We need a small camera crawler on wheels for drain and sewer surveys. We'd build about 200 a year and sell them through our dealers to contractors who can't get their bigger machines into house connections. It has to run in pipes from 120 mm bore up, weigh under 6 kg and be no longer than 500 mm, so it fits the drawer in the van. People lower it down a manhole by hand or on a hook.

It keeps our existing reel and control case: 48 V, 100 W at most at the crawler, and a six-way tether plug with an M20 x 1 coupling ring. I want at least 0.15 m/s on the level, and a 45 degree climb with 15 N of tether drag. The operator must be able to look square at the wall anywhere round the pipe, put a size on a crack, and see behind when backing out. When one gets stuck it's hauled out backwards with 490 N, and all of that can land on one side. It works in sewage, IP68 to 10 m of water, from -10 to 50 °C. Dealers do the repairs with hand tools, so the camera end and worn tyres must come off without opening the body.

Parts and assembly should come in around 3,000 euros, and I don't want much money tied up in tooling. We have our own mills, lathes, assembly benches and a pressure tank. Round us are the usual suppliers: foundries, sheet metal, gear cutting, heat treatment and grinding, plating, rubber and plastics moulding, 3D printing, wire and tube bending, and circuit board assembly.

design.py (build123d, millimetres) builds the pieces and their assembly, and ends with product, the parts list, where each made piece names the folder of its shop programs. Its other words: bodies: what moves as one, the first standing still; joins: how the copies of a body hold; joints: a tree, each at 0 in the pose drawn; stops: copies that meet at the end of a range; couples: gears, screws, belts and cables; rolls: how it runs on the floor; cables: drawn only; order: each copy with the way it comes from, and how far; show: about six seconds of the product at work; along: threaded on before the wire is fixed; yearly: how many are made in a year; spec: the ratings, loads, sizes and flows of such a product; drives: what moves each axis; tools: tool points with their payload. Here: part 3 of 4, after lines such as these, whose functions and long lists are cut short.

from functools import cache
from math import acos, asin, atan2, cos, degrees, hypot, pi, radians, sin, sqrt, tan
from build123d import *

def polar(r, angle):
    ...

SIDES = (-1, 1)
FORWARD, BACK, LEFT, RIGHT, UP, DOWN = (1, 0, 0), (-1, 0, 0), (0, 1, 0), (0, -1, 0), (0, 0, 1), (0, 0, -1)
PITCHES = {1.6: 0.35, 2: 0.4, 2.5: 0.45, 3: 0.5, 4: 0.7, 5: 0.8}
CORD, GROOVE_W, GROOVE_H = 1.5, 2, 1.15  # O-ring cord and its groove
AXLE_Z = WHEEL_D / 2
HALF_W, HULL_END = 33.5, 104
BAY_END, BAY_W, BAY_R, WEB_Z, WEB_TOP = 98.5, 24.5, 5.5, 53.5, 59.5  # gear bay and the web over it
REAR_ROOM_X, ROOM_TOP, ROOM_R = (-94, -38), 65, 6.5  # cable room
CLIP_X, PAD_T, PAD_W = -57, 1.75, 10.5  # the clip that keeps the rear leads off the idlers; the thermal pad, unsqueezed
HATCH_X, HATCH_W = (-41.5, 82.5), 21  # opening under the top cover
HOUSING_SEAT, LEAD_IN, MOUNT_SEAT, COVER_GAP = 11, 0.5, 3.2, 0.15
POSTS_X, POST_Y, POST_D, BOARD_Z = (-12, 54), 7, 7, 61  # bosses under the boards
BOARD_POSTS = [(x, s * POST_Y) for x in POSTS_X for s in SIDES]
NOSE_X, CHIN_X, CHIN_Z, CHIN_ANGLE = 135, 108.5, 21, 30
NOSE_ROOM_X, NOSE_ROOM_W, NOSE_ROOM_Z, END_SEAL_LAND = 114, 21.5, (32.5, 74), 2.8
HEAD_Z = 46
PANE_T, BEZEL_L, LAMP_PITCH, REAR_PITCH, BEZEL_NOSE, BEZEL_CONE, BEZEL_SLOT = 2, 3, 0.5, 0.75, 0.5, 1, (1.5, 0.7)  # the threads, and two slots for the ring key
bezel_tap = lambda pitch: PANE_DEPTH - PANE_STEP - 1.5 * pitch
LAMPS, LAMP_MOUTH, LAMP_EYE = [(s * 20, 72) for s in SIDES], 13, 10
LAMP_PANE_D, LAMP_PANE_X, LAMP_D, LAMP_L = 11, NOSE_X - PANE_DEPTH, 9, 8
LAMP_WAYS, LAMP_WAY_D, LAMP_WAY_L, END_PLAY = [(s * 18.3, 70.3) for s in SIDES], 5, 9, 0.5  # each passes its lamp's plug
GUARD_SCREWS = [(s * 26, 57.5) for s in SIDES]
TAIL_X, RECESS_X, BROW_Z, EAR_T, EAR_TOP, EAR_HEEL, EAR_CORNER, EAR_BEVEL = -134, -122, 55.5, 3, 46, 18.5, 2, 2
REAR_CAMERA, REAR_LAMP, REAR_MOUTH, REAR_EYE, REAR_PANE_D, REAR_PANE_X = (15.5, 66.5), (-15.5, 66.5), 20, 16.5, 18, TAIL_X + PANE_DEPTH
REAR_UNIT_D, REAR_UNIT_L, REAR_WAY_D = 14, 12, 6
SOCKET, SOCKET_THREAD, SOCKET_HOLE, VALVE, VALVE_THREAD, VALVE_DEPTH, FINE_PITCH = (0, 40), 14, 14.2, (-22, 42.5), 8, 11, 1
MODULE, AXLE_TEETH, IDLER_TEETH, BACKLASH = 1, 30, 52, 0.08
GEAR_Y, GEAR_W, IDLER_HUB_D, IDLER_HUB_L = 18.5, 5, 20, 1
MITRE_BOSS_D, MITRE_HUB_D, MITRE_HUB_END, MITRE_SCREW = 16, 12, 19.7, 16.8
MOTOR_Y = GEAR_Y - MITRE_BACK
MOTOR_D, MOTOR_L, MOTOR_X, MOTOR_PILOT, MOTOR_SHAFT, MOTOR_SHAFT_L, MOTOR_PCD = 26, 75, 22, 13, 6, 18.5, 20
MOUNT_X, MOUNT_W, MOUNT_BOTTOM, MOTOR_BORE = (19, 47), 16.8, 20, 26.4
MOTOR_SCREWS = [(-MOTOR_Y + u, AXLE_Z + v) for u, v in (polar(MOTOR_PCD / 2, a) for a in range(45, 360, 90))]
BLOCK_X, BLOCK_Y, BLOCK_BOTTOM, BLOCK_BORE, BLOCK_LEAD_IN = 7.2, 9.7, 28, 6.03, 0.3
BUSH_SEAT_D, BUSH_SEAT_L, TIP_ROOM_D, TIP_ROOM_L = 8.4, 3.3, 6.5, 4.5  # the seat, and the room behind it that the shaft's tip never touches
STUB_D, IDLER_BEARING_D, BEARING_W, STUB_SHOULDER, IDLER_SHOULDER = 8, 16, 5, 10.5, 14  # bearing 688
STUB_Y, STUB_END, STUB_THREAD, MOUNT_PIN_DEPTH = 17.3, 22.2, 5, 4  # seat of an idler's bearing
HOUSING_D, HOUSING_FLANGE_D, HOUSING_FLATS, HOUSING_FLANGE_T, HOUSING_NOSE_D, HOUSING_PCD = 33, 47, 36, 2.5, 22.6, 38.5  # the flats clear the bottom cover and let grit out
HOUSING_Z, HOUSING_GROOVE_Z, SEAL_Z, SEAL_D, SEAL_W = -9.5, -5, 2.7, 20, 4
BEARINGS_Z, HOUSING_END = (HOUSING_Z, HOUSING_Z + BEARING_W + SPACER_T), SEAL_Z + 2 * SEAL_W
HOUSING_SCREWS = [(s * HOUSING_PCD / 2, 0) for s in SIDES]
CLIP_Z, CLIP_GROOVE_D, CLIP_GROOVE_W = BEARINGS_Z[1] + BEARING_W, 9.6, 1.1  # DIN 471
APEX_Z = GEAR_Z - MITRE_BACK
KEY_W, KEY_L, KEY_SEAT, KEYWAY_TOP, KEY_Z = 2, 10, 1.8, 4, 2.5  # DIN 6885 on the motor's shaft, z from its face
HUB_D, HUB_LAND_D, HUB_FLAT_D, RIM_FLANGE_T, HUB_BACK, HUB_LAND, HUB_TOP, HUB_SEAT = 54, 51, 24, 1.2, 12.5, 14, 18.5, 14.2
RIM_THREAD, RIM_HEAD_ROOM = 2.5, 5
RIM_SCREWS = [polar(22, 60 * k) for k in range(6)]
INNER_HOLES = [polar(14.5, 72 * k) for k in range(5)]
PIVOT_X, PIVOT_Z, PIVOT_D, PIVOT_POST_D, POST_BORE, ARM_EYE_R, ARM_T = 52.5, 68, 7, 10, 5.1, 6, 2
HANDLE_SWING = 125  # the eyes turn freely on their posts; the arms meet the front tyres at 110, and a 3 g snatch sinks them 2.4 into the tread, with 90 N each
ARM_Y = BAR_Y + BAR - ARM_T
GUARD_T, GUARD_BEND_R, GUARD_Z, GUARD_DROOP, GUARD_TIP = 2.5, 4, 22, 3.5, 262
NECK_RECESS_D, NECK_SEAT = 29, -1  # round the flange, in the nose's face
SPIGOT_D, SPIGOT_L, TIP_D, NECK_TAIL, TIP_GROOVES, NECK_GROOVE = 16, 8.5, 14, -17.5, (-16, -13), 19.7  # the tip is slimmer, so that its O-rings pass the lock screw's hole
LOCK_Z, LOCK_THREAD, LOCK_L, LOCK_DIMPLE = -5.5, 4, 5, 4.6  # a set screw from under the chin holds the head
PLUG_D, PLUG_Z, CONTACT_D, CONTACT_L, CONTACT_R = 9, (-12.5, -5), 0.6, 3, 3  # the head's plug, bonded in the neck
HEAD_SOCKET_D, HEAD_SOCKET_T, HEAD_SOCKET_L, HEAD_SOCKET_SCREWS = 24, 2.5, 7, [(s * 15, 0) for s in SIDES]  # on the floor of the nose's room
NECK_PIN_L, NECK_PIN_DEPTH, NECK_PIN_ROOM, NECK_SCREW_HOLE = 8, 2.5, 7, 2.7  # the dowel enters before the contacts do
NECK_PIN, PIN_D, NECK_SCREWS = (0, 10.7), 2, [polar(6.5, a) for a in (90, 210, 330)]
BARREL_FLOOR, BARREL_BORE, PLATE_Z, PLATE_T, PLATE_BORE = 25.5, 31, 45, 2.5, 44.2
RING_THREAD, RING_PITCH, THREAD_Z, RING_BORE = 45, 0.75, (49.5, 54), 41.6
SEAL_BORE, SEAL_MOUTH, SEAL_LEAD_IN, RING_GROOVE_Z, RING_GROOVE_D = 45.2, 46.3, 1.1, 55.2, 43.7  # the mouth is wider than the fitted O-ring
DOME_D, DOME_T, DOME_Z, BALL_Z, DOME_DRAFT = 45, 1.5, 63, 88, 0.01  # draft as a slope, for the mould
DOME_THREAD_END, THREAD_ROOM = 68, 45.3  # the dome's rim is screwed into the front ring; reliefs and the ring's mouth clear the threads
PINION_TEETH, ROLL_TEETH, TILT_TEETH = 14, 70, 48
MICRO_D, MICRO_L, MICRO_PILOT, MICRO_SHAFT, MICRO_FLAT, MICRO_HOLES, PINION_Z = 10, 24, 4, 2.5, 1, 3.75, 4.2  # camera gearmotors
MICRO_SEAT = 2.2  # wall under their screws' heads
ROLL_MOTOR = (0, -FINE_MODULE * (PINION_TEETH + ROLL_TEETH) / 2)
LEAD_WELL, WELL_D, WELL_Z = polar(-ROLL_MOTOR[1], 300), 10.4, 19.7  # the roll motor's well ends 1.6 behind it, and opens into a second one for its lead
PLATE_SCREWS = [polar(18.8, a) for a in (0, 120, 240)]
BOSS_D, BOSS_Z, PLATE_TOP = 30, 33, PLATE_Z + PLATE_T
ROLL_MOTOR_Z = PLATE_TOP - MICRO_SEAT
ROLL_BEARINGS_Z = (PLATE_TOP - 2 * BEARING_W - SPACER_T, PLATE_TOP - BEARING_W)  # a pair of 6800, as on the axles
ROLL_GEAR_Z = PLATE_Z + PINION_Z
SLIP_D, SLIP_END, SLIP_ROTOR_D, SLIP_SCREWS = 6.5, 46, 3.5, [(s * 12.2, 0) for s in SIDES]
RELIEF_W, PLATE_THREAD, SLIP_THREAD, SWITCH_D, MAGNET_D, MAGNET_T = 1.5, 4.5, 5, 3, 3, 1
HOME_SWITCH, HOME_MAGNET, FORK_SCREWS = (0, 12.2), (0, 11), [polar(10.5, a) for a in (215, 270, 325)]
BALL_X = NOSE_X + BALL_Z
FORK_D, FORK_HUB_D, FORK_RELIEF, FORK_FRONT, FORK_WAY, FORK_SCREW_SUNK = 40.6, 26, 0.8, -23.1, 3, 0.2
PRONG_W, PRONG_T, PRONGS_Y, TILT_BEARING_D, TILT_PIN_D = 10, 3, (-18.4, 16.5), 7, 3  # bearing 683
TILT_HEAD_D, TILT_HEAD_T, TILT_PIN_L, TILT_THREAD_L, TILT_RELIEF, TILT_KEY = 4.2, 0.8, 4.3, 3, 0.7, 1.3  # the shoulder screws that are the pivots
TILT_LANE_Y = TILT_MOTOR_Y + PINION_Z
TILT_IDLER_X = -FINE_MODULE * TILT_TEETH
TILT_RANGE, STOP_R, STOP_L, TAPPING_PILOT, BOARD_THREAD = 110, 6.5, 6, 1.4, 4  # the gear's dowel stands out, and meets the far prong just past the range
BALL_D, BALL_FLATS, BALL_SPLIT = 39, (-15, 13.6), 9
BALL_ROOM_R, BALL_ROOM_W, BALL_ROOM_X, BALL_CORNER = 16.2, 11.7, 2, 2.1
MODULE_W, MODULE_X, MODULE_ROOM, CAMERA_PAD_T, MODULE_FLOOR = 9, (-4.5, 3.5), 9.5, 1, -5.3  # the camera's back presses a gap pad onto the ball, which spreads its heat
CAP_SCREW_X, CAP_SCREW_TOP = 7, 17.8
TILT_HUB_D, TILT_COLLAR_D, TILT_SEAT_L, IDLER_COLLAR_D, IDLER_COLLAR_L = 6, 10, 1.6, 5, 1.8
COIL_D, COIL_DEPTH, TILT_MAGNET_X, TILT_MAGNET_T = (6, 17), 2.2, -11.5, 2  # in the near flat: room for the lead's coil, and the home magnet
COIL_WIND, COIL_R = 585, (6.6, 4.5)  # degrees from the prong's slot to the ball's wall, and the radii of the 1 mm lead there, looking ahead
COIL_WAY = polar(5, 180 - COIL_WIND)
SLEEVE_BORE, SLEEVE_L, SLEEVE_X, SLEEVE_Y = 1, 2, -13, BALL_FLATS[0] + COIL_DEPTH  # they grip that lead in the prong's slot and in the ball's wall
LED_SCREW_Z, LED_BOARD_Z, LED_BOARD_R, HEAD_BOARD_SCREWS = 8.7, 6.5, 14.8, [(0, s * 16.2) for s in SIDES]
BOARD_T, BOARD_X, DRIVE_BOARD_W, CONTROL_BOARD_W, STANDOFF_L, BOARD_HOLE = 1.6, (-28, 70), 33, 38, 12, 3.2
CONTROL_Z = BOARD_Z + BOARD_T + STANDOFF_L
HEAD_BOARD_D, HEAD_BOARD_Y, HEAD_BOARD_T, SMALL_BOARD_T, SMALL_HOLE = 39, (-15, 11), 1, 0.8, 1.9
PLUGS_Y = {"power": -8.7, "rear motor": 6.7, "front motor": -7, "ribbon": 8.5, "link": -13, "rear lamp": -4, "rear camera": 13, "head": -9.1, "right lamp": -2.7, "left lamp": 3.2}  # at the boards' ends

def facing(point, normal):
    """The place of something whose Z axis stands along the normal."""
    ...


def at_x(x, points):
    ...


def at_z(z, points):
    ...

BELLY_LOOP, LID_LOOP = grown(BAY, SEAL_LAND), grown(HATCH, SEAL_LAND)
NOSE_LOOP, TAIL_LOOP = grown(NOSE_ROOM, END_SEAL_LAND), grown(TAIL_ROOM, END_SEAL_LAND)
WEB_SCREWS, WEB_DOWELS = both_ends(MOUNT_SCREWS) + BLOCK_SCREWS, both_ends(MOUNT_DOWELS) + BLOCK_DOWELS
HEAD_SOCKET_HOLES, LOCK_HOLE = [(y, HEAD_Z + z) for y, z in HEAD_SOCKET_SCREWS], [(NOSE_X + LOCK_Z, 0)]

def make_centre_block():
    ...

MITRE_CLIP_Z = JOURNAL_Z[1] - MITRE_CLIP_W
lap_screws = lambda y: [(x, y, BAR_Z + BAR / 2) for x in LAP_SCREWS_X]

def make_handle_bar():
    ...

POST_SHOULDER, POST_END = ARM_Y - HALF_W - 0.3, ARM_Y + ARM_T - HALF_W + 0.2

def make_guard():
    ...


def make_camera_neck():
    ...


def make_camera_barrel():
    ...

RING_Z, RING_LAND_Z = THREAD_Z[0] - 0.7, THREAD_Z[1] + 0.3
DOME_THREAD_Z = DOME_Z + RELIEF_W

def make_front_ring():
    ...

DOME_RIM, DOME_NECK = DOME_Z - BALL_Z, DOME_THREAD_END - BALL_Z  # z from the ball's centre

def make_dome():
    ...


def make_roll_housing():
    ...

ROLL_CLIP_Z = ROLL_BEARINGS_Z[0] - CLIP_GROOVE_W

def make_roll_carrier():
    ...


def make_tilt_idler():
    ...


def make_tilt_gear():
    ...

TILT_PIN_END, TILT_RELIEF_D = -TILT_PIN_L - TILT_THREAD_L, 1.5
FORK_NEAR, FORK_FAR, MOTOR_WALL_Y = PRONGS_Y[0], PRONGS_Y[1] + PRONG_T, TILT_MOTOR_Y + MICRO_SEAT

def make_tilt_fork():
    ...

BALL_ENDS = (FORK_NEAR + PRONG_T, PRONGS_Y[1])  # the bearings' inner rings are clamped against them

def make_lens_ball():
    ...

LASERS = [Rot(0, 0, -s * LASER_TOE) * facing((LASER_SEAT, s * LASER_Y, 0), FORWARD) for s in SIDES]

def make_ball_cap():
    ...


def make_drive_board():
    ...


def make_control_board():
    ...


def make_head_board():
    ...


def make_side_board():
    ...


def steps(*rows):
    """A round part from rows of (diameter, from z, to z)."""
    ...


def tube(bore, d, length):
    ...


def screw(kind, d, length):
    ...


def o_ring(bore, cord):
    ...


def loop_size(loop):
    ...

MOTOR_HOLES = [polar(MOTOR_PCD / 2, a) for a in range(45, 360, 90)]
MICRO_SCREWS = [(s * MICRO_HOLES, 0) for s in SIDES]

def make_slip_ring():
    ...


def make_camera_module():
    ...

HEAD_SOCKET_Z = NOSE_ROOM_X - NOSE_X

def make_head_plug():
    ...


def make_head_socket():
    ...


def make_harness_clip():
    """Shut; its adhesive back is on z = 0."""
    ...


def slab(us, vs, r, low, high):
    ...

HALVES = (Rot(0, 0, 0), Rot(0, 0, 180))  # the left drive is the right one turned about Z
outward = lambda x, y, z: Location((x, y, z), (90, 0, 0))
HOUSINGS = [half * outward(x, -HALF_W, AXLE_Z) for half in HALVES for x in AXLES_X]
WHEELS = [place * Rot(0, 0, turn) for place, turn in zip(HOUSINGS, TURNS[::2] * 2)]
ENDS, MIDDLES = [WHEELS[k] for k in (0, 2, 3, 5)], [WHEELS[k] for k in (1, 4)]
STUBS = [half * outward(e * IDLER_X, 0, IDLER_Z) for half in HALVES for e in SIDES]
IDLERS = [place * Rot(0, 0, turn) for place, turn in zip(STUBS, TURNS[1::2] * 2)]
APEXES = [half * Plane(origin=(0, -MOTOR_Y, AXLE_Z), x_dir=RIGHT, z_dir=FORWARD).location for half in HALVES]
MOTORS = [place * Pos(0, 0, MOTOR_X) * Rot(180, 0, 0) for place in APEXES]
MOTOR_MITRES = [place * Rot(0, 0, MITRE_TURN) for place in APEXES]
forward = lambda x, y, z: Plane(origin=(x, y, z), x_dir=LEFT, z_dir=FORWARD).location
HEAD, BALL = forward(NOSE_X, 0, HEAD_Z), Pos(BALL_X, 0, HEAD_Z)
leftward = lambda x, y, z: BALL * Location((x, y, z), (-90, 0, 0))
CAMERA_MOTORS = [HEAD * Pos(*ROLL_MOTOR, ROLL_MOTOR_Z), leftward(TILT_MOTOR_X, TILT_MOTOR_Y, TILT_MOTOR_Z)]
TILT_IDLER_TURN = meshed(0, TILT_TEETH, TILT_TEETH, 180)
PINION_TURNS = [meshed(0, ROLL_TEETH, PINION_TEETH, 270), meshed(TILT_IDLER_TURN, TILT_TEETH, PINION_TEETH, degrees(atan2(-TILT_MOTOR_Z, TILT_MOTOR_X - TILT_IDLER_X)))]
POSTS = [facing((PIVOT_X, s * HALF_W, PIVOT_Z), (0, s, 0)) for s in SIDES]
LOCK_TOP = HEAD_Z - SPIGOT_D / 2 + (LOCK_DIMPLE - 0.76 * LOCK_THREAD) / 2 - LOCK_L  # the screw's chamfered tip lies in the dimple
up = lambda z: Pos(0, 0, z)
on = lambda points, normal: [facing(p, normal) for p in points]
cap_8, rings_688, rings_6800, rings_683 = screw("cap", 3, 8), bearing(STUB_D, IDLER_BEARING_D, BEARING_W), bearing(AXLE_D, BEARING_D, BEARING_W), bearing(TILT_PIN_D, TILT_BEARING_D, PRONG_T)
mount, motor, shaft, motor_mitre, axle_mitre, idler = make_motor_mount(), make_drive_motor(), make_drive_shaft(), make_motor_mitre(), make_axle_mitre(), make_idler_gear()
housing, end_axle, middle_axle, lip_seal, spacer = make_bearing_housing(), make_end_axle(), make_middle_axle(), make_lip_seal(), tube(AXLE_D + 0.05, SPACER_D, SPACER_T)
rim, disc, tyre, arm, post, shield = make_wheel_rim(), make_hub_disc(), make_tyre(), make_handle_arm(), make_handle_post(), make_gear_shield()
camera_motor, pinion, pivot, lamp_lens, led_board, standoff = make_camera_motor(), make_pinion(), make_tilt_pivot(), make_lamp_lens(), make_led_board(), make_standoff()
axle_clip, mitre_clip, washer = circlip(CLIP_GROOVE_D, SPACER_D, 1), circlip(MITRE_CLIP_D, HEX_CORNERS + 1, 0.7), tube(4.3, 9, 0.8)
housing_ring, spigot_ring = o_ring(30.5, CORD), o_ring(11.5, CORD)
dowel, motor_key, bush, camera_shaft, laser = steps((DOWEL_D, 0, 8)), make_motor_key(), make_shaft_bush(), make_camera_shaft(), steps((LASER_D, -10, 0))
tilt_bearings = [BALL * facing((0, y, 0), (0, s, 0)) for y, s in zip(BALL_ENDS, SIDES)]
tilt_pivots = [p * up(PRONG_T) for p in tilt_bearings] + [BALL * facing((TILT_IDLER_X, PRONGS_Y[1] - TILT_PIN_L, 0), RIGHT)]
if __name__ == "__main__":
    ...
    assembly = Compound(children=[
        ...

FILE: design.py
        Pos(CLIP_X, 0, ROOM_TOP) * make_harness_clip(),  # Harness clip-1
        *[half * mount for half in HALVES],  # Motor mount
        Location() * make_centre_block(),  # Centre block-1
        *[p * up(BLOCK_X - BUSH_SEAT_L) * bush for p in APEXES],  # Shaft bush
        *[p * dowel for p in on(at_z(WEB_Z - MOUNT_PIN_DEPTH, WEB_DOWELS), UP)],  # Mount dowel
        *[p * cap_8 for p in on(at_z(WEB_TOP - MOUNT_SEAT, WEB_SCREWS), UP)],  # Mount screw, thread lock
        *[p * motor for p in MOTORS],  # Drive motor
        *[p * Pos(0, 0, MOTOR_X) * Rot(180, 0, 0) * shaft for p in MOTOR_MITRES],  # Drive motor shaft
        *[half * p * cap_8 for half in HALVES for p in on(at_x(MOUNT_X[0], MOTOR_SCREWS), BACK)],  # Motor screw, thread lock
        *[p * motor_mitre for p in MOTOR_MITRES],  # Motor mitre gear
        *[p * up(MOTOR_X - KEY_Z - KEY_L) * motor_key for p in MOTOR_MITRES],  # Motor key
        *[p * facing((0, MOTOR_SHAFT / 2 + 3, MITRE_SCREW), LEFT) * screw("set", 3, 3) for p in MOTOR_MITRES],  # Mitre set screw, thread lock
        *[p * up(GEAR_Y) * idler for p in IDLERS],  # Idler gear
        *[p * up(STUB_Y) * rings_688[0] for p in STUBS],  # Idler bearing inner ring
        *[p * up(STUB_Y) * rings_688[1] for p in STUBS],  # Idler bearing outer ring
        *[p * up(STUB_Y + BEARING_W) * screw("low", STUB_THREAD, 6) for p in STUBS],  # Idler screw, thread lock
        *[p * housing for p in HOUSINGS],  # Bearing housing
        *[p * up(HOUSING_GROOVE_Z + GROOVE_W / 2) * housing_ring for p in HOUSINGS],  # Housing O-ring
        *[p * Pos(*q, HOUSING_FLANGE_T) * screw("sunk", 3, 8) for p in HOUSINGS for q in HOUSING_SCREWS],  # Housing screw, thread lock
        *[p * up(z) * rings_6800[0] for p in HOUSINGS for z in BEARINGS_Z],  # Axle bearing inner ring
        *[p * up(z) * rings_6800[1] for p in HOUSINGS for z in BEARINGS_Z],  # Axle bearing outer ring
        *[p * spacer for p in [q * up(BEARINGS_Z[0] + BEARING_W) for q in HOUSINGS] + [HEAD * up(ROLL_BEARINGS_Z[0] + BEARING_W)]],  # Bearing spacer
        *[p * q * lip_seal for p in HOUSINGS for q in (up(SEAL_Z), up(HOUSING_END) * Rot(180, 0, 0))],  # Lip seal
        *[p * end_axle for p in ENDS],  # End axle
        *[p * middle_axle for p in MIDDLES],  # Middle axle
        *[p * up(APEX_Z) * axle_mitre for p in MIDDLES],  # Axle mitre gear
        *[p * up(MITRE_CLIP_Z + 0.05) * mitre_clip for p in MIDDLES],  # Mitre circlip
        *[p * up(CLIP_Z + 0.05) * axle_clip for p in WHEELS],  # Axle circlip
        *[p * rim for p in WHEELS],  # Wheel rim
        *[p * tyre for p in WHEELS],  # Tyre
        *[p * disc for p in WHEELS],  # Hub disc
        *[p * Pos(*q, HUB_SEAT) * screw("cap", RIM_THREAD, 6) for p in WHEELS for q in RIM_SCREWS],  # Rim screw, thread lock
        *[p * Pos(*q, HUB_SEAT) * screw("cap", RIM_THREAD, 6) for p in MIDDLES for q in INNER_HOLES],  # Hub screw, thread lock
        *[p * up(HUB_TOP) * washer for p in WHEELS],  # Wheel washer
        *[p * up(HUB_TOP + 0.8) * screw("button", 4, 10) for p in WHEELS],  # Wheel screw, thread lock
        *[p * shield for p in (Location(), Pos(sum(HATCH_X), 0, 0) * HALVES[1])],  # Gear shield
        up(WEB_TOP) * slab((POSTS_X[0] + 5, POSTS_X[1] - 5), (-PAD_W, PAD_W), 1, 0, PAD_T),  # Thermal pad-1
        up(BOARD_Z) * make_drive_board(),  # Drive board-1
        *[p * standoff for p in on(at_z(BOARD_Z + BOARD_T, BOARD_POSTS), UP)],  # Standoff
        up(CONTROL_Z) * make_control_board(),  # Control board-1
        *[p * screw("pan", 3, 6) for p in on(at_z(CONTROL_Z + BOARD_T, BOARD_POSTS), UP)],  # Board screw
        Location() * make_handle_bar(),  # Handle bar-1
        *[outward(PIVOT_X, y, PIVOT_Z) * arm for y in (-ARM_Y, ARM_Y + ARM_T)],  # Handle arm
        *[p * screw("cap", 2.5, 6) for s in SIDES for p in on(lap_screws(s * (ARM_Y + ARM_T)), (0, s, 0))],  # Handle screw, thread lock
        *[p * post for p in POSTS],  # Handle post
        *[facing((PIVOT_X, s * (HALF_W + POST_END), PIVOT_Z), (0, s, 0)) * screw("button", 5, 12) for s in SIDES],  # Pivot screw, thread lock
        Location() * make_guard(),  # Guard-1
        *[p * screw("pan", 5, 10) for p in on(at_x(NOSE_X + GUARD_T, GUARD_SCREWS), FORWARD)],  # Guard screw, thread lock
        HEAD * make_camera_neck(),  # Camera neck-1
        HEAD * Pos(*NECK_PIN, NECK_SEAT + NECK_PIN_DEPTH - NECK_PIN_L) * steps((PIN_D, 0, NECK_PIN_L)),  # Neck dowel-1
        *[HEAD * up(z + GROOVE_W / 2) * spigot_ring for z in TIP_GROOVES],  # Spigot O-ring
        HEAD * up(NECK_GROOVE + GROOVE_W / 2) * o_ring(17.5, CORD),  # Neck O-ring-1
        HEAD * make_head_plug(),  # Head plug-1
        HEAD * make_head_socket(),  # Head socket-1
        *[p * cap_8 for p in on(at_x(NOSE_ROOM_X - HEAD_SOCKET_T, HEAD_SOCKET_HOLES), BACK)],  # Head socket screw, thread lock
        facing((*LOCK_HOLE[0], LOCK_TOP), DOWN) * screw("set", LOCK_THREAD, LOCK_L),  # Head lock screw, thread lock-1
        HEAD * make_camera_barrel(),  # Camera barrel-1
        *[HEAD * Pos(*q, BARREL_FLOOR) * screw("cap", 2.5, 8) for q in NECK_SCREWS],  # Barrel screw, thread lock
        HEAD * make_front_ring(),  # Front ring-1
        HEAD * up(RING_GROOVE_Z + RELIEF_W / 2) * o_ring(43, 1),  # Front ring O-ring-1
        HEAD * up(BALL_Z) * make_dome(),  # Dome-1
        HEAD * make_roll_housing(),  # Roll housing-1
        *[HEAD * Pos(*q, PLATE_TOP) * screw("sunk", 2, 6) for q in PLATE_SCREWS],  # Roll housing screw
        *[HEAD * up(z) * rings_6800[0] for z in ROLL_BEARINGS_Z],  # Roll bearing inner ring
        *[HEAD * up(z) * rings_6800[1] for z in ROLL_BEARINGS_Z],  # Roll bearing outer ring
        HEAD * make_roll_carrier(),  # Roll carrier-1
        HEAD * up(ROLL_CLIP_Z + 0.05) * axle_clip,  # Roll circlip-1
        HEAD * Pos(*HOME_MAGNET, ROLL_GEAR_Z) * steps((MAGNET_D, 0, MAGNET_T)),  # Home magnet-1
        HEAD * Pos(*HOME_SWITCH, PLATE_TOP) * steps((SWITCH_D, -12, 0)),  # Home switch-1
        HEAD * make_slip_ring(),  # Slip ring-1
        HEAD * steps((SLIP_ROTOR_D, SLIP_END - 6, SLIP_END + 5)),  # Slip ring rotor-1
        *[HEAD * facing((*q, BOSS_Z - 1), DOWN) * screw("pan", 2, 5) for q in SLIP_SCREWS],  # Slip ring screw
        *[p * camera_motor for p in CAMERA_MOTORS],  # Camera motor
        *[p * Rot(0, 0, turn) * camera_shaft for p, turn in zip(CAMERA_MOTORS, PINION_TURNS)],  # Camera motor shaft
        *[p * Pos(*q, MICRO_SEAT) * screw("pan", 1.6, 4) for p in CAMERA_MOTORS for q in MICRO_SCREWS],  # Camera motor screw, thread lock
        *[p * up(PINION_Z) * Rot(0, 0, turn) * pinion for p, turn in zip(CAMERA_MOTORS, PINION_TURNS)],  # Pinion
        BALL * make_tilt_fork(),  # Tilt fork-1
        *[BALL * p * screw("sunk", 2, 16) for p in on(at_x(FORK_FRONT - FORK_SCREW_SUNK, FORK_SCREWS), FORWARD)],  # Fork screw, thread lock
        leftward(TILT_IDLER_X, TILT_LANE_Y, 0) * Rot(0, 0, TILT_IDLER_TURN) * make_tilt_idler(),  # Tilt idler-1
        leftward(STOP_R, BALL_ROOM_W, 0) * steps((PIN_D, 0, STOP_L)),  # Tilt stop pin-1
        *[p * rings_683[0] for p in tilt_bearings],  # Tilt bearing inner ring
        *[p * rings_683[1] for p in tilt_bearings],  # Tilt bearing outer ring
        *[p * pivot for p in tilt_pivots],  # Tilt pivot
        leftward(0, TILT_LANE_Y, 0) * make_tilt_gear(),  # Tilt gear-1
        BALL * forward(FORK_FRONT, 0, 0) * make_head_board(),  # Head board-1
        *[BALL * p * screw("pan", 1.6, 4) for p in on(at_x(FORK_FRONT + HEAD_BOARD_T, HEAD_BOARD_SCREWS), FORWARD)],  # Head board screw
        BALL * outward(0, FORK_NEAR, 0) * make_side_board(),  # Side board-1
        *[BALL * p * tube(SLEEVE_BORE, FORK_WAY, SLEEVE_L) for p in (facing((SLEEVE_X, FORK_NEAR + PRONG_T / 2, 0), FORWARD), facing((COIL_WAY[0], SLEEVE_Y, COIL_WAY[1]), LEFT))],  # Cable sleeve
        BALL * make_lens_ball(),  # Lens ball-1
        BALL * outward(TILT_MAGNET_X, BALL_FLATS[0] + COIL_DEPTH, 0) * steps((MAGNET_D, 0, TILT_MAGNET_T)),  # Tilt magnet-1
        BALL * forward(MODULE_FLOOR, 0, 0) * slab((-MODULE_W, MODULE_W), (-MODULE_W, MODULE_W), BALL_CORNER, 0, CAMERA_PAD_T),  # Camera pad-1
        BALL * make_ball_cap(),  # Ball cap-1
        *[BALL * facing((CAP_SCREW_X, 0, s * CAP_SCREW_TOP), (0, 0, s)) * screw("set", 2, 3) for s in SIDES],  # Cap screw, thread lock
        BALL * forward(0, 0, 0) * make_camera_module(),  # Camera module-1
        *[BALL * p * laser for p in LASERS],  # Laser
        *[BALL * Rot(turn, 0, 0) * lamp_lens for turn in (0, 180)],  # Lamp lens
        *[BALL * Rot(turn, 0, 0) * forward(BALL_SPLIT - SMALL_BOARD_T, 0, 0) * led_board for turn in (0, 180)],  # LED board
        *[BALL * facing((BALL_SPLIT - SMALL_BOARD_T, 0, s * LED_SCREW_Z), BACK) * screw("pan", 1.7, 5) for s in (1, -1)],  # LED board screw
    ])

# ---------------------------------------------------------------- Product
ALLOY, STEEL = "aluminium 6061-T6", "stainless steel 304"
NICKEL = "nickel"  # electroless, high in phosphorus, 30 microns thick and polished
BLACK = "black anodised"


def made(name, material, finish, **more):
    return {name: {"folder": name.lower().replace(" ", "_"), "material": material, "finish": finish, **more}}


def bought(names, what, **more):
    return {name: {"bought": what, **more} for name in names.split("|")}


def thread(male, d, start, end, pitch=None):
    return {"male": male, "d": d, "pitch": pitch or PITCHES[d], "from": list(start), "to": list(end)}


def copies(name, *numbers):
    return [f"{name}-{k}" for k in numbers]


def batch(name, size, k=1):
    """The k-th run of `size` copies."""
    return copies(name, *range(size * (k - 1) + 1, size * k + 1))


def put(names, way, travel=30, **more):
    return {"put": [names] if isinstance(names, str) else names, "from": list(way), "travel": travel, **more}


def first(name):
    return {"put": [name]}


def group(name, *moves):
    return {"group": name, "steps": list(moves)}


def rings(name, k):
    return [f"{name} inner ring-{k}", f"{name} outer ring-{k}"]


def along(place, way=UP):
    return [round(v, 6) for v in (place * Pos(*way)).position - place.position]


def spot(place):
    return [round(v, 4) for v in place.position]


def hinge(name, on_body, place, axis, **more):
    return {"name": name, "type": "hinge", "on": on_body, "moves": name, "at": spot(place), "axis": list(axis), **more}


WHEEL_NAMES = [f"{name} wheel" for name in ("right rear", "right middle", "right front", "left front", "left middle", "left rear")]
IDLER_NAMES = [f"{name} idler" for name in ("right rear", "right front", "left front", "left rear")]
MOTOR_NAMES = ["right motor shaft", "left motor shaft"]
AXLE_COPIES = ["End axle-1", "Middle axle-1", "End axle-2", "End axle-3", "Middle axle-2", "End axle-4"]
DRIVE_UNIT = "DC motor with planetary gearbox, 26 mm 24 V 20 W 100:1 55 rpm 2 N m with Hall encoder, keyed shaft 6 x 18.5, radial load 150 N at 10 mm"
CAMERA_UNIT = "DC motor with planetary gearbox, 10 mm 12 V 0.3 W 300:1 42 rpm 0.025 N m with Hall encoder"
SEAL_RUBBER = {"material": "rubber NBR", "finish": "black rubber"}

pieces = {
    **made("Hull", ALLOY, NICKEL), **made("Top cover", ALLOY, NICKEL), **made("Bottom cover", ALLOY, NICKEL),
    **made("Nose block", ALLOY, NICKEL, threads=[thread(False, LAMP_MOUTH, (NOSE_X, *p), (NOSE_X - bezel_tap(LAMP_PITCH), *p), LAMP_PITCH) for p in LAMPS]),
    **made("Tail block", ALLOY, NICKEL, threads=[thread(False, REAR_MOUTH, (TAIL_X, *p), (TAIL_X + bezel_tap(REAR_PITCH), *p), REAR_PITCH) for p in (REAR_CAMERA, REAR_LAMP)]),
    **made("Lamp bezel", "stainless steel 303", "stainless steel", threads=[thread(True, LAMP_MOUTH, (0, 0, BEZEL_NOSE - BEZEL_L), (0, 0, 0), LAMP_PITCH)]),
    **made("Rear bezel", "stainless steel 303", "stainless steel", threads=[thread(True, REAR_MOUTH, (0, 0, BEZEL_NOSE - BEZEL_L), (0, 0, 0), REAR_PITCH)]),
    **made("Motor mount", ALLOY, "aluminium"), **made("Centre block", "phosphor bronze", "bronze"), **made("Shaft bush", "phosphor bronze", "bronze"), **made("Bearing housing", "stainless steel 303", "stainless steel"),
    **made("End axle", "stainless steel 420", "stainless steel"), **made("Middle axle", "stainless steel 420", "stainless steel"),
    **made("Idler gear", "alloy steel 42CrMo4", "blackened steel"), **made("Gear shield", "PA12", "black plastic"),
    **made("Wheel rim", "stainless steel 303", "stainless steel"), **made("Hub disc", "stainless steel 303", "stainless steel"), **made("Tyre", "rubber NBR", "black rubber"),
    **made("Handle bar", STEEL, "stainless steel"), **made("Handle arm", STEEL, "stainless steel"), **made("Handle post", "stainless steel 303", "stainless steel"),
    **made("Guard", "stainless steel 420", "stainless steel"),  # spring-tempered after bending, so that it springs back when the crawler noses down a step
    **made("Camera neck", "stainless steel 303", "stainless steel"),
    **made("Camera barrel", ALLOY, "aluminium", threads=[thread(False, RING_THREAD, (0, 0, THREAD_Z[1]), (0, 0, THREAD_Z[0]), RING_PITCH)]),
    **made("Front ring", ALLOY, "aluminium", threads=[thread(True, RING_THREAD, (0, 0, RING_Z + 0.5), (0, 0, RING_LAND_Z - RELIEF_W), RING_PITCH),
                                                      thread(False, RING_THREAD, (0, 0, DOME_THREAD_END), (0, 0, DOME_THREAD_Z), RING_PITCH)]),
    **made("Dome", "PC", "clear", threads=[thread(True, DOME_D, (0, 0, DOME_RIM + 0.5), (0, 0, DOME_THREAD_END - BALL_Z), RING_PITCH)]),
    **made("Roll housing", ALLOY, "aluminium"), **made("Roll carrier", "aluminium 7075-T6", "aluminium"),
    **made("Pinion", "brass C360", "brass"), **made("Tilt idler", "stainless steel 303", "stainless steel"), **made("Tilt gear", "brass C360", "brass"),
    **made("Tilt pivot", "brass C360", "brass", threads=[thread(True, 2, (0, 0, TILT_PIN_END), (0, 0, -TILT_PIN_L - TILT_RELIEF))]),
    **made("Tilt fork", ALLOY, BLACK, threads=[thread(False, 2, (TILT_IDLER_X, PRONGS_Y[1], 0), (TILT_IDLER_X, FORK_FAR, 0))]),
    **made("Lens ball", ALLOY, BLACK, threads=[thread(False, 2, (0, end - s * TILT_SEAT_L, 0), (0, s * MODULE_ROOM, 0)) for s, end in zip(SIDES, BALL_ENDS)]),
    **made("Ball cap", "PA12", "black paint"), **made("Lamp lens", "resin", "clear"),
    **made("Drive board", "FR4", "green plastic"), **made("Control board", "FR4", "green plastic"), **made("Head board", "FR4", "green plastic"),
    **made("Side board", "FR4", "green plastic"), **made("LED board", "FR4", "white plastic"),
    # Screws that get wet are A2 stainless, and go in with a sealing compound that keeps water out of the aluminium threads
    **bought("Top cover screw|Bottom cover screw|Nose screw|Tail screw|Mount screw, thread lock|Motor screw, thread lock|Head socket screw, thread lock", "ISO4762 M3x8", finish="stainless steel"),
    **bought("Handle screw, thread lock|Rim screw, thread lock|Hub screw, thread lock", "ISO4762 M2.5x6", finish="stainless steel"), **bought("Barrel screw, thread lock", "ISO4762 M2.5x8", finish="stainless steel"), **bought("Fork screw, thread lock", "ISO10642 M2x16"),
    **bought("Housing screw, thread lock", "ISO10642 M3x8", finish="stainless steel"), **bought("Roll housing screw", "ISO10642 M2x6"), **bought("Mitre set screw, thread lock", "ISO4026 M3x3"),
    **bought("Wheel screw, thread lock", "ISO7380 M4x10", finish="stainless steel"), **bought("Pivot screw, thread lock", "ISO7380 M5x12", finish="stainless steel"),
    **bought("Guard screw, thread lock", "ISO7045 M5x10", finish="stainless steel"), **bought("Board screw", "ISO7045 M3x6"), **bought("Slip ring screw", "ISO7045 M2x5"), **bought("Camera motor screw, thread lock|Head board screw", "ISO7045 M1.6x4"),
    **bought("LED board screw", "TAPPING 1.7x5"), **bought("Wheel washer", "ISO7089 M4", finish="stainless steel"),
    **bought("Head lock screw, thread lock", "ISO4026 M4x5", finish="stainless steel"), **bought("Cap screw, thread lock", "ISO4026 M2x3", finish="stainless steel"),
    **bought("Idler screw, thread lock", "ultra-low head socket screw M5x6", material=STEEL, finish="stainless steel", threads=[thread(True, 5, (0, 0, 0), (0, 0, -6))]),
    **bought("Standoff", "hex standoff M3x12, male and female", material="brass C360", finish="brass", threads=[thread(True, 3, (0, 0, 0), (0, 0, -6)), thread(False, 3, (0, 0, STANDOFF_L), (0, 0, STANDOFF_L - 6))]),
    **bought("Mount dowel", "ISO2338 3x8"), **bought("Neck dowel", "ISO2338 2x8", finish="stainless steel"), **bought("Tilt stop pin", "ISO2338 2x6"),
    **bought("Motor key", "parallel key DIN 6885 A 2x2x10", material="steel C45", finish="steel"),
    **bought("Axle circlip|Roll circlip", "circlip DIN 471 10x1", material="spring steel", finish="blackened steel", flexible=True),
    **bought("Mitre circlip", "circlip DIN 471 6x0.7", material="spring steel", finish="blackened steel", flexible=True),
    **bought("Idler bearing inner ring|Idler bearing outer ring", "BEARING 688"), **bought("Tilt bearing inner ring|Tilt bearing outer ring", "BEARING 683"),
    **bought("Axle bearing inner ring|Axle bearing outer ring|Roll bearing inner ring|Roll bearing outer ring", "BEARING 6800"),
    **bought("Bearing spacer", "ground bearing spacer 10 x 13 x 1", material=STEEL, finish="stainless steel"),
    # Two seals to an axle, back to back with grease between them: the inner one holds the hull's dry nitrogen, filled from a 1 bar regulator, and the outer one the water
    **bought("Lip seal", "pressure shaft seal 10x20x4 NBR, 3 bar, stainless spring", grams=1.6, **SEAL_RUBBER),
    **bought("Top cover O-ring", f"O-ring {loop_size(LID_LOOP)} x 1.5 NBR", **SEAL_RUBBER), **bought("Bottom cover O-ring", f"O-ring {loop_size(BELLY_LOOP)} x 1.5 NBR", **SEAL_RUBBER),
    **bought("Nose O-ring", f"O-ring {loop_size(NOSE_LOOP)} x 1.5 NBR", **SEAL_RUBBER), **bought("Tail O-ring", f"O-ring {loop_size(TAIL_LOOP)} x 1.5 NBR", **SEAL_RUBBER),
    **bought("Housing O-ring", "ORING 30.5x1.5"), **bought("Spigot O-ring", "ORING 11.5x1.5"), **bought("Neck O-ring|Socket O-ring", "ORING 17.5x1.5"),
    **bought("Front ring O-ring", "ORING 43x1"), **bought("Valve O-ring", "ORING 8.5x1"), **bought("Home magnet", "MAGNET 3x1"), **bought("Tilt magnet", "MAGNET 3x2"),
    **bought("Drive motor", DRIVE_UNIT, finish="steel", grams=175, threads=[thread(False, 3, (*p, 0), (*p, -6)) for p in MOTOR_HOLES]),
    **bought("Drive motor shaft", DRIVE_UNIT, finish="steel", grams=5),
    **bought("Camera motor", CAMERA_UNIT, finish="steel", grams=9, threads=[thread(False, 1.6, (*p, 0), (*p, -2.5)) for p in MICRO_SCREWS]),
    **bought("Camera motor shaft", CAMERA_UNIT, finish="steel", grams=0.3),
    **bought("Motor mitre gear", "hardened mitre gear module 1.25, 20 teeth, bore 6, keyway 2, M3 set screw", material="case-hardening steel 16MnCr5", finish="blackened steel",
             threads=[thread(False, 3, (0, MITRE_HUB_D / 2, MITRE_SCREW), (0, MOTOR_SHAFT / 2, MITRE_SCREW))]),
    **bought("Axle mitre gear", "hardened mitre gear module 1.25, 20 teeth, hexagon bore 8", material="case-hardening steel 16MnCr5", finish="blackened steel"),
    **bought("Slip ring", "capsule slip ring 6.5 mm, 8 ways 1 A", finish="black plastic", grams=2), **bought("Slip ring rotor", "capsule slip ring 6.5 mm, 8 ways 1 A", finish="black plastic", grams=0.5),
    **bought("Home switch", "Hall home switch 3 x 12, 3.3 V", finish="black plastic", grams=0.5),
    **bought("Camera module", "AHD camera module 2 MP 12 V 1 W with powered focus", finish="black plastic", grams=6), **bought("Laser", "laser diode module 650 nm 3 V 1 mW, 4 x 10", finish="brass", grams=0.6),
    **bought("Rear camera", "AHD bullet camera 12 V 0.8 W, 14 x 12", finish="black plastic", grams=5),
    **bought("Front lamp", "white LED spot with reflector 3 V 1 W, 9 x 8", finish="chrome", grams=1.5), **bought("Rear lamp", "white LED spot with reflector 3 V 1 W, 14 x 12", finish="chrome", grams=4),
    **bought("Lamp window", "toughened glass disc 11 x 2", material="glass", finish="clear"), **bought("Rear window", "toughened glass disc 18 x 2", material="glass", finish="clear"),
    **bought("Tether socket", "IP68 panel socket, 6 ways 60 V 5 A, keyed, M14x1 and M20x1", material="stainless steel 316", finish="stainless steel", grams=28, threads=[thread(True, SOCKET_THREAD, (0, 0, -3), (0, 0, -14), 1)]),
    **bought("Socket nut, thread lock", "panel nut M14x1", material="stainless steel 316", finish="stainless steel", threads=[thread(False, SOCKET_THREAD, (0, 0, 0), (0, 0, 3), 1)]),
    **bought("Fill valve", "Schrader fill valve M8x1 with cap", material="stainless steel 316", finish="stainless steel", grams=12, threads=[thread(True, VALVE_THREAD, (0, 0, 0), (0, 0, -5), 1)]),
    **bought("Head plug", "keyed hybrid plug insert, 12 ways 2 A round a 3.5 mm air passage, 9 x 7.5", material="PBT-GF30", finish="black plastic", grams=1.5),

    **bought("Head socket", "keyed hybrid panel socket, 12 ways 2 A round a 3.5 mm air passage, rear flange", material="PBT-GF30", finish="black plastic", grams=5),
    **bought("Cable sleeve", "silicone strain-relief sleeve 3 x 1 x 2", material="silicone", finish="black rubber"),
    **bought("Harness clip", "self-adhesive nylon cable clip, 29 x 9 inside", material="PA6", finish="black plastic"),
    **bought("Thermal pad", "self-adhesive thermal gap pad 3 W/mK, 56 x 21 x 1.75", material="silicone", finish="grey rubber"),
    **bought("Camera pad", "self-adhesive thermal gap pad 3 W/mK, 18 x 18 x 1", material="silicone", finish="grey rubber"),
    **bought("Desiccant pack", "silica gel pack 5 g, self-adhesive", finish="white plastic", grams=5),
}

bodies, joins, joints, couples, order = {"hull": ["Hull-1"]}, [], [], [], [first("Hull-1"), put("Harness clip-1", DOWN, 60)]
joins += [[pin, "Centre block-1", "press"] for pin in batch("Mount dowel", 2, 3)]

# Motor units, built on the bench, pushed into the centre block's bushes, lifted into the hull with it and screwed down while the bushes' epoxy is still wet
for k, (half, name) in enumerate(zip(HALVES, MOTOR_NAMES), 1):
    stubs = (2, 3) if k == 1 else (4, 1)
    bodies[name] = copies("Drive motor shaft", k) + copies("Motor key", k) + copies("Motor mitre gear", k) + copies("Mitre set screw, thread lock", k)
    joints.append(hinge(name, "hull", APEXES[k - 1], along(half, FORWARD)))
    couples.append({"follows": name, "drive": WHEEL_NAMES[3 * k - 2], "ratio": 1 if k == 1 else -1, "between": [f"Motor mitre gear-{k}", f"Axle mitre gear-{k}"]})
    joins += [[pin, f"Motor mount-{k}", "press"] for pin in batch("Mount dowel", 2, k)]
    order.append(group(f"motor {k}", {"put": [f"Drive motor-{k}", f"Drive motor shaft-{k}"]}, put(f"Motor key-{k}", along(MOTOR_MITRES[k - 1], FORWARD))))
    moves = [first(f"Motor mount-{k}"), put(batch("Mount dowel", 2, k), UP), put(f"@motor {k}", along(half, FORWARD), 50),
             put(batch("Motor screw, thread lock", 4, k), along(half, BACK)), put(f"Motor mitre gear-{k}", along(half, BACK)), put(f"Mitre set screw, thread lock-{k}", along(MOTOR_MITRES[k - 1], LEFT))]
    for n in stubs:
        out, wheel = along(STUBS[n - 1]), 2 if n < 3 else 5
        bodies[IDLER_NAMES[n - 1]] = [f"Idler gear-{n}", f"Idler bearing outer ring-{n}"]
        joints.append(hinge(IDLER_NAMES[n - 1], "hull", STUBS[n - 1] * up(GEAR_Y + GEAR_W / 2), LEFT))
        couples.append({"follows": IDLER_NAMES[n - 1], "drive": WHEEL_NAMES[wheel - 1], "ratio": -AXLE_TEETH / IDLER_TEETH, "between": [f"Idler gear-{n}", AXLE_COPIES[wheel - 1]]})
        joins.append([f"Idler bearing outer ring-{n}", f"Idler gear-{n}", "press"])
        order.append(group(IDLER_NAMES[n - 1], first(f"Idler gear-{n}"), put(rings("Idler bearing", n), [-v for v in out])))
        moves += [put("@" + IDLER_NAMES[n - 1], out), put(f"Idler screw, thread lock-{n}", out)]
    order.append(group(f"motor unit {k}", *moves))
order += [group("drive", first("Centre block-1"), put(batch("Mount dowel", 2, 3), UP), put("Shaft bush-1", FORWARD), put("Shaft bush-2", BACK),
                put("@motor unit 1", FORWARD), put("@motor unit 2", BACK)),
          put("@drive", DOWN, 80), put(batch("Mount screw, thread lock", 6), UP, 50)]

# Axle cartridges and wheels
# Shafts under pressed inner rings are k5, and the seals' rubber cases are oversize; both are drawn at their nominal sizes
# Each bearing is pressed on by its inner ring, and its outer ring slides in the housing: no press force goes through the balls
wheel_order = []
for k, name in enumerate(WHEEL_NAMES, 1):
    out, inward, middle, axle_copy = along(HOUSINGS[k - 1]), along(HOUSINGS[k - 1], DOWN), "middle" in name, AXLE_COPIES[k - 1]
    mitre = [f"{piece}-{(k + 1) // 3}" for piece in ("Axle mitre gear", "Mitre circlip") if middle]
    hub_screws = batch("Rim screw, thread lock", 6, k) + (batch("Hub screw, thread lock", 5, (k + 1) // 3) if middle else [])
    bodies[name] = [axle_copy, *mitre, *hub_screws, *batch("Axle bearing inner ring", 2, k),
                    *[f"{piece}-{k}" for piece in ("Bearing spacer", "Axle circlip", "Wheel rim", "Tyre", "Hub disc", "Wheel washer", "Wheel screw, thread lock")]]
    joints.append(hinge(name, "hull", HOUSINGS[k - 1], LEFT))
    if not middle:
        n = (1, 2, 3, 4)[(1, 3, 4, 6).index(k)]
        couples.append({"follows": name, "drive": IDLER_NAMES[n - 1], "ratio": -IDLER_TEETH / AXLE_TEETH, "between": [axle_copy, f"Idler gear-{n}"]})
    joins += [[seal, f"Bearing housing-{k}", "press"] for seal in batch("Lip seal", 2, k)] + [[ring, axle_copy, "press"] for ring in batch("Axle bearing inner ring", 2, k)]
    joins += [[clip, axle_copy, "snap"] for clip in [f"Axle circlip-{k}", *mitre[1:]]]
    order += [group(f"{name} axle", first(axle_copy), put(rings("Axle bearing", 2 * k - 1), out), put(f"Bearing spacer-{k}", out), *[put(part, inward) for part in mitre]),
              group(f"{name} cartridge", first(f"Bearing housing-{k}"), put(f"Housing O-ring-{k}", inward), put(f"@{name} axle", inward, 50), put(rings("Axle bearing", 2 * k), out),
                    put(f"Axle circlip-{k}", out), *[put(seal, out) for seal in batch("Lip seal", 2, k)]),
              put(f"@{name} cartridge", out, 50), put(batch("Housing screw, thread lock", 2, k), out)]
    wheel_order += [group(name, first(f"Wheel rim-{k}"), put(f"Tyre-{k}", out), put(f"Hub disc-{k}", out), put(hub_screws, out)),
                    put("@" + name, out), put(f"Wheel washer-{k}", out), put(f"Wheel screw, thread lock-{k}", out)]

# Camera head
bodies["camera roll"] = ["Roll carrier-1", "Roll circlip-1", "Home magnet-1", "Slip ring rotor-1", "Bearing spacer-7", "Tilt fork-1", "Tilt pivot-3", "Head board-1", "Side board-1", "Cable sleeve-1", "Camera motor-2",
                         *batch("Roll bearing inner ring", 2), *batch("Tilt bearing outer ring", 2), *batch("Fork screw, thread lock", 3), *batch("Head board screw", 2), *batch("Camera motor screw, thread lock", 2, 2)]
bodies["camera tilt"] = ["Lens ball-1", "Ball cap-1", "Tilt gear-1", "Tilt stop pin-1", "Tilt magnet-1", "Camera pad-1", "Camera module-1", "Cable sleeve-2",
                         *[c for piece in ("Tilt pivot", "Tilt bearing inner ring", "Cap screw, thread lock", "Laser", "Lamp lens", "LED board", "LED board screw") for c in batch(piece, 2)]]
bodies.update({"roll pinion": ["Pinion-1", "Camera motor shaft-1"], "tilt pinion": ["Pinion-2", "Camera motor shaft-2"], "tilt idler": ["Tilt idler-1"],
               "handle": ["Handle bar-1", *batch("Handle arm", 2), *batch("Handle screw, thread lock", 6)]})
joints += [hinge("camera roll", "hull", HEAD * up(ROLL_BEARINGS_Z[1]), FORWARD), hinge("roll pinion", "hull", CAMERA_MOTORS[0], FORWARD),
           hinge("camera tilt", "camera roll", BALL, RIGHT, range=[-TILT_RANGE, TILT_RANGE]), hinge("tilt idler", "camera roll", leftward(TILT_IDLER_X, TILT_LANE_Y, 0), RIGHT),
           hinge("tilt pinion", "camera roll", CAMERA_MOTORS[1], RIGHT), hinge("handle", "hull", Pos(PIVOT_X, 0, PIVOT_Z), LEFT, range=[0, HANDLE_SWING], holds_by="hand")]
couples += [{"follows": "roll pinion", "drive": "camera roll", "ratio": -ROLL_TEETH / PINION_TEETH, "between": ["Pinion-1", "Roll carrier-1"]},
            {"follows": "tilt idler", "drive": "camera tilt", "ratio": -1, "between": ["Tilt idler-1", "Tilt gear-1"]},
            {"follows": "tilt pinion", "drive": "tilt idler", "ratio": -TILT_TEETH / PINION_TEETH, "between": ["Pinion-2", "Tilt idler-1"]}]
joins += [[a, b, "press"] for a, b in [
    ("Neck dowel-1", "Camera neck-1"), ("Tilt stop pin-1", "Tilt gear-1"),
    *[(f"Roll bearing inner ring-{k}", "Roll carrier-1") for k in (1, 2)], *[(f"Tilt bearing outer ring-{k}", "Tilt fork-1") for k in (1, 2)]]]
joins += [["Roll circlip-1", "Roll carrier-1", "snap"]]
# Lamps, cameras, sensors, the shaft bushes and the head's plug are bedded in epoxy; the panes, their bezels and the dome's thread in elastic polyurethane, on primed faces; the gear shields in silicone.
# Pinions on their flats and the tilt gear on its dowel are held by retaining compound.
# Screws, with thread lock on the pivots, hold all that wears: cap, ball, head board, fork, idler and both motors come off in turn
joins += [[part, host, "glue"] for host, parts in {
    "Ball cap-1": ["Camera module-1", *batch("Laser", 2), *batch("Lamp lens", 2)], "Lens ball-1": ["Tilt magnet-1", "Camera pad-1", "Tilt gear-1", "Cable sleeve-2"], "Tilt fork-1": ["Side board-1", "Cable sleeve-1"],
    "Camera motor shaft-1": ["Pinion-1"], "Camera motor shaft-2": ["Pinion-2"], "Roll carrier-1": ["Home magnet-1", "Slip ring rotor-1"],
    "Roll housing-1": ["Home switch-1"], "Front ring-1": ["Dome-1"], "Camera neck-1": ["Head plug-1"], "Centre block-1": batch("Shaft bush", 2),
    "Hull-1": ["Harness clip-1", "Thermal pad-1", *batch("Gear shield", 2)], "Bottom cover-1": batch("Desiccant pack", 2),
    "Nose block-1": batch("Front lamp", 2) + batch("Lamp window", 2) + batch("Lamp bezel", 2),
    "Tail block-1": ["Rear camera-1", "Rear lamp-1", *batch("Rear window", 2), *batch("Rear bezel", 2)]}.items() for part in parts]
order += [
    group("cap", first("Ball cap-1"), put(batch("Lamp lens", 2), FORWARD), put(batch("LED board", 2), BACK), put(batch("LED board screw", 2), BACK),
          *[put(f"Laser-{k}", along(p, DOWN)) for k, p in enumerate(LASERS, 1)], put("Camera module-1", BACK, 40)),
    group("tilt gear", first("Tilt gear-1"), put("Tilt stop pin-1", LEFT)),
    group("ball", first("Lens ball-1"), put("@tilt gear", LEFT), put(["Tilt magnet-1", "Cable sleeve-2"], RIGHT), put("Camera pad-1", FORWARD), put("@cap", FORWARD),
          put("Cap screw, thread lock-1", DOWN), put("Cap screw, thread lock-2", UP)),
    group("carrier", first("Roll carrier-1"), put("Home magnet-1", BACK), put(rings("Roll bearing", 2), BACK), put("Bearing spacer-7", BACK)),
    group("fork", first("Tilt fork-1"), put(["Camera motor-2", "Camera motor shaft-2"], RIGHT, 50), put(batch("Camera motor screw, thread lock", 2, 2), LEFT), put("Tilt idler-1", FORWARD, 40),
          {"put": ["Tilt pivot-3"], "path": [[0, -12, 0], [40, 0, 0]]}, put("Pinion-2", LEFT), put(rings("Tilt bearing", 1), RIGHT), put(rings("Tilt bearing", 2), LEFT)),
    group("roll unit", first("Roll housing-1"), put("Home switch-1", BACK), put(["Camera motor-1", "Camera motor shaft-1"], BACK), put(batch("Camera motor screw, thread lock", 2), FORWARD),
          put("@carrier", FORWARD), put(rings("Roll bearing", 1), BACK), put("Roll circlip-1", BACK), put("Pinion-1", FORWARD),
          put(["Slip ring-1", "Slip ring rotor-1"], BACK), put(batch("Slip ring screw", 2), BACK)),
    group("dome", first("Front ring-1"), put("Dome-1", FORWARD), put("Front ring O-ring-1", BACK)),
    group("head", first("Camera neck-1"), put("Neck dowel-1", BACK), put("Head plug-1", BACK), put("Spigot O-ring-2", BACK), put("Spigot O-ring-1", BACK), put("Neck O-ring-1", FORWARD), put("Camera barrel-1", FORWARD),
          put(batch("Barrel screw, thread lock", 3), FORWARD, 50), put("@roll unit", FORWARD, 50), put(batch("Roll housing screw", 3), FORWARD),
          put("@fork", FORWARD), put(batch("Fork screw, thread lock", 3), FORWARD, 50), put("Head board-1", FORWARD, 40), put(batch("Head board screw", 2), FORWARD, 40), put("@ball", FORWARD, 50),
          put("Tilt pivot-1", RIGHT), put("Tilt pivot-2", LEFT), put("Cable sleeve-1", RIGHT), put("Side board-1", RIGHT), put("@dome", FORWARD, 70)),
    group("nose", first("Nose block-1"), put(batch("Front lamp", 2), FORWARD), put(batch("Lamp window", 2), FORWARD), put(batch("Lamp bezel", 2), FORWARD), put("Head socket-1", BACK),
          put(batch("Head socket screw, thread lock", 2), BACK), put("Nose O-ring-1", BACK)),
    group("tail", first("Tail block-1"), put(["Rear camera-1", "Rear lamp-1"], BACK), put(batch("Rear window", 2), BACK), put(batch("Rear bezel", 2), BACK), put("Socket O-ring-1", BACK),
          put("Tether socket-1", BACK), put("Socket nut, thread lock-1", FORWARD), put("Valve O-ring-1", BACK), put("Fill valve-1", BACK), put("Tail O-ring-1", FORWARD)),
    put("@nose", FORWARD), put(batch("Nose screw", 6), FORWARD, 40), put("@tail", BACK), put(batch("Tail screw", 9), BACK, 40),
    put("Guard-1", FORWARD), put(batch("Guard screw, thread lock", 2), FORWARD), put("@head", FORWARD, 50), put("Head lock screw, thread lock-1", DOWN),
    put(batch("Gear shield", 2), UP), put("Thermal pad-1", UP), put("Drive board-1", UP), put(batch("Standoff", 4), UP), put("Control board-1", UP), put(batch("Board screw", 4), UP),
    group("top cover", first("Top cover-1"), put("Top cover O-ring-1", DOWN)), put("@top cover", UP), put(batch("Top cover screw", 10), UP),
    group("bottom cover", first("Bottom cover-1"), put("Bottom cover O-ring-1", UP), put(batch("Desiccant pack", 2), UP)), put("@bottom cover", DOWN), put(batch("Bottom cover screw", 10), DOWN),
    *wheel_order,
    put("Handle bar-1", UP), put("Handle post-1", RIGHT), put("Handle post-2", LEFT), put("Handle arm-1", RIGHT), put("Handle arm-2", LEFT),
    put(batch("Handle screw, thread lock", 3) + ["Pivot screw, thread lock-1"], RIGHT), put(batch("Handle screw, thread lock", 3, 2) + ["Pivot screw, thread lock-2"], LEFT),
]


def cable(d, colour, body, *way):
    """Points along the way, each with its heading; one that lies on another body begins with that body's name."""
    return {"d": d, "finish": f"{colour} plastic", "through": [[p[0] if len(p) == 3 else body, list(p[-2]), list(p[-1])] for p in way]}


def pair(d, body, apart, *way):
    """A red and a black core side by side."""
    shifted = lambda p, s: (*p[:-2], [v + s * a / 2 for v, a in zip(p[-2], apart)], p[-1])
    return [cable(d, colour, body, *[shifted(p, s) for p in way]) for colour, s in zip(("red", "black"), SIDES)]


def heading(pitch, sign=1):
    x, z = polar(1, pitch)
    return round(sign * x, 3), 0, round(z, 3)


def to_rear_plug(name, top):
    """From the cable room, through the clip and under the hatch's edge, to a socket on a board's rear end."""
    y = PLUGS_Y[name]
    rise = [((-35.5, y, 69.5), UP), ((BOARD_X[0] - 0.5, y, CONTROL_PLUG_Z), FORWARD)] if top else [((BOARD_X[0] - 0.5, y, DRIVE_PLUG_Z), FORWARD)]
    return [((-80, y, 56.5), FORWARD), ((-58, y, 56.5), FORWARD), ((-42, y, 62.3), heading(20)), *rise]


def from_front_plug(y):
    """From a socket on the control board's front end, down under the hatch's edge."""
    return [((BOARD_X[1] + 0.5, y, CONTROL_PLUG_Z), FORWARD), ((77, y, 70), heading(-85)), ((85, y, 61), heading(-15))]


def to_head_socket(y, angle):
    """To the contacts at that angle round the gas way."""
    u, v = polar(CONTACT_R, angle)
    return [*from_front_plug(PLUGS_Y["head"] + y), ((95, (PLUGS_Y["head"] + y + u) / 2, 53 + v), (0.6, 0.4, -0.7)), (in_head(u, v, HEAD_SOCKET_Z - HEAD_SOCKET_L), FORWARD)]


def from_head_plug(angle):
    """From the contacts at that angle, through the neck, as far as the barrel's floor."""
    return [(in_head(*polar(CONTACT_R, angle), PLUG_Z[1]), FORWARD), (in_head(*polar(CONTACT_R - 0.8, angle), BARREL_FLOOR - 1), FORWARD)]


def to_lamp(y, side, way):
    """From a socket under the control board's front end."""
    return [((BOARD_X[1] + 0.5, y, CONTROL_Z - 1.5), FORWARD), ((76, y, 67), heading(-80)), ((83, y, 60), heading(-10)), ((HULL_END - 4, 9 * side, 60.5), (0.85, 0.5 * side, 0.1)),
            ((NOSE_ROOM_X + 1, *way), FORWARD), ((LAMP_PANE_X - 0.5 - LAMP_L, *way), FORWARD)]


def coil(wound):
    """A point of the ball's lead, so many degrees along its way; it winds clockwise round the near pivot as seen from the right."""
    (x, z), (u, w) = polar(COIL_R[0] + (COIL_R[1] - COIL_R[0]) * wound / COIL_WIND, 180 - wound), polar(1, 90 - wound)
    return "camera tilt" if wound >= COIL_WIND - 90 else "camera roll", in_ball(round(x, 2), BALL_FLATS[0] + COIL_DEPTH / 2, round(z, 2)), (round(u, 3), 0, round(w, 3))


in_head = lambda x, y, z: (NOSE_X + z, round(x, 2), round(HEAD_Z + y, 2))
in_ball = lambda x, y, z: (BALL_X + x, y, HEAD_Z + z)
DRIVE_PLUG_Z, CONTROL_PLUG_Z, MOTOR_END, MOTOR_TOP = BOARD_Z + BOARD_T + 2.5, CONTROL_Z + BOARD_T + 1.5, MOTOR_X + MOTOR_L - 3, AXLE_Z + MOTOR_D / 2 - 1
SOCKET_BACK, REAR_BACK, BOARD_FACE, SIDE_FACE = RECESS_X + 14, REAR_PANE_X + 0.5 + REAR_UNIT_L, FORK_FRONT + HEAD_BOARD_T, FORK_NEAR - SMALL_BOARD_T

# Rails: 48 V 3 A from the control case down the tether's 1.5 mm2 cores, through a 2 A slow fuse; the case's latching stop button cuts it, and with it all drives.
#   The crawler takes 55 W at the motors' rating and 95 W with both at their limit: 1.2 A and 2.2 A (43 V left at the end of 100 m), which the controller allows for 5 s.
#   24 V 2 A (3.6 A at peak), step-down on the drive board: two DRV8871 bridges (limit 1.6 A, braking by shorted windings), one for each drive motor.
#   12 V 0.7 A, step-down on the drive board, through a 1 A slow fuse and the ribbon: cameras, constant-current drivers of the front and rear lamps, roll bridge (control board), tilt bridge and LED arcs (head board).
#   3.3 V, a step-down each on the control board and the head board: controllers, video driver, lasers, Hall encoders, both home sensors, pressure and tilt sensors.
#   What goes to the head has fast fuses of its own on the control board, 0.5 A on 12 V and 0.25 A on 3.3 V: a flooded head drops out, and the crawler backs out on its rear camera.
# Each motor's lead also carries its encoder. Roll and tilt find their zeros on magnets, and a series resistor holds the tilt motor's stall to 50 mA. The lasers are on only while measuring.
# The tether carries RS-485 and video on balanced pairs with two-way clamps, clear of the supply's return. The slip ring carries 12 V, ground, a serial pair and video.
# Leads end in keyed plugs on the hull's boards and at the neck, and in the head are soldered and staked with epoxy. Each is drawn without plug or slack, as one sheath or two strands for all its cores
cables = [
    cable(2, "red", "hull", ((SOCKET_BACK, -2, SOCKET[1] + 2), FORWARD), ((-100.5, -4.5, 49.5), heading(80)), *to_rear_plug("power", False)),  # 48 V
    cable(1.6, "blue", "hull", ((SOCKET_BACK, -4.5, SOCKET[1] - 1), FORWARD), ((-101.5, -10, 47), (0.1, -0.5, 0.86)), ((-93, PLUGS_Y["link"], 55), heading(20)), *to_rear_plug("link", True)),  # RS-485 and video
    cable(2.2, "black", "hull", ((-MOTOR_END, MOTOR_Y, MOTOR_TOP), UP), *to_rear_plug("rear motor", False)),
    cable(2.2, "black", "hull", ((MOTOR_END, -MOTOR_Y, MOTOR_TOP), UP), ((87, -3.5, 56), heading(25, -1)), ((78, -3.5, 62.5), heading(35, -1)), ((BOARD_X[1] + 0.5, -3.5, DRIVE_PLUG_Z), BACK)),
    cable(1.2, "white", "hull", ((REAR_BACK, *REAR_LAMP), FORWARD), ((-105, -13, 61), heading(-20)), ((-92, -6, 58.5), (0.9, 0.4, -0.15)), *to_rear_plug("rear lamp", True)),
    cable(1.5, "yellow", "hull", ((REAR_BACK, *REAR_CAMERA), FORWARD), ((-104, 14, 60.5), heading(-20)), *to_rear_plug("rear camera", True)),
    cable(0.3, "white", "hull", ((BOARD_X[1] - 1, PLUGS_Y["ribbon"], DRIVE_PLUG_Z - 1.5), FORWARD), ((BOARD_X[1] + 5, PLUGS_Y["ribbon"], CONTROL_Z - 4), UP),
          ((BOARD_X[1] - 1, PLUGS_Y["ribbon"], CONTROL_PLUG_Z - 0.5), BACK)),  # flat, 14 ways
    *[cable(1.2, "white", "hull", *to_lamp(PLUGS_Y[name], side, way)) for name, side, way in zip(("right lamp", "left lamp"), SIDES, LAMP_WAYS)],
    *[cable(1.5, colour, "hull", *to_head_socket(y, angle)) for colour, y, angle in (("black", -3.5, 270), ("red", -1.5, 180), ("green", 0.5, 90))],  # roll motor, slip ring, home switch
    *pair(1.3, "hull", (0, 0, 1.35), *from_head_plug(180), (in_head(0, 0, BOSS_Z - 1), FORWARD)),  # slip ring
    cable(1.2, "black", "hull", *from_head_plug(270), (in_head(2, -6.3, 29.5), (0, 0.55, -0.83)), (in_head(5.6, -10.8, 29.3), (-0.1, 0.68, -0.73)), (in_head(9, -13.8, 24.8), BACK),
          (in_head(4.8, -16, WELL_Z + 0.8), (0, -0.93, -0.37)), (in_head(*ROLL_MOTOR, ROLL_MOTOR_Z - MICRO_L - 0.6), RIGHT)),  # roll motor: soldered flat on its encoder's back
    cable(1, "green", "hull", *from_head_plug(90), ((NOSE_X + 29, 0, HEAD_Z + 5.5), heading(80)), ((NOSE_X + BOSS_Z - 0.5, 0, HEAD_Z + HOME_SWITCH[1]), FORWARD),
          ((NOSE_X + PLATE_TOP - 12, 0, HEAD_Z + HOME_SWITCH[1]), FORWARD)),
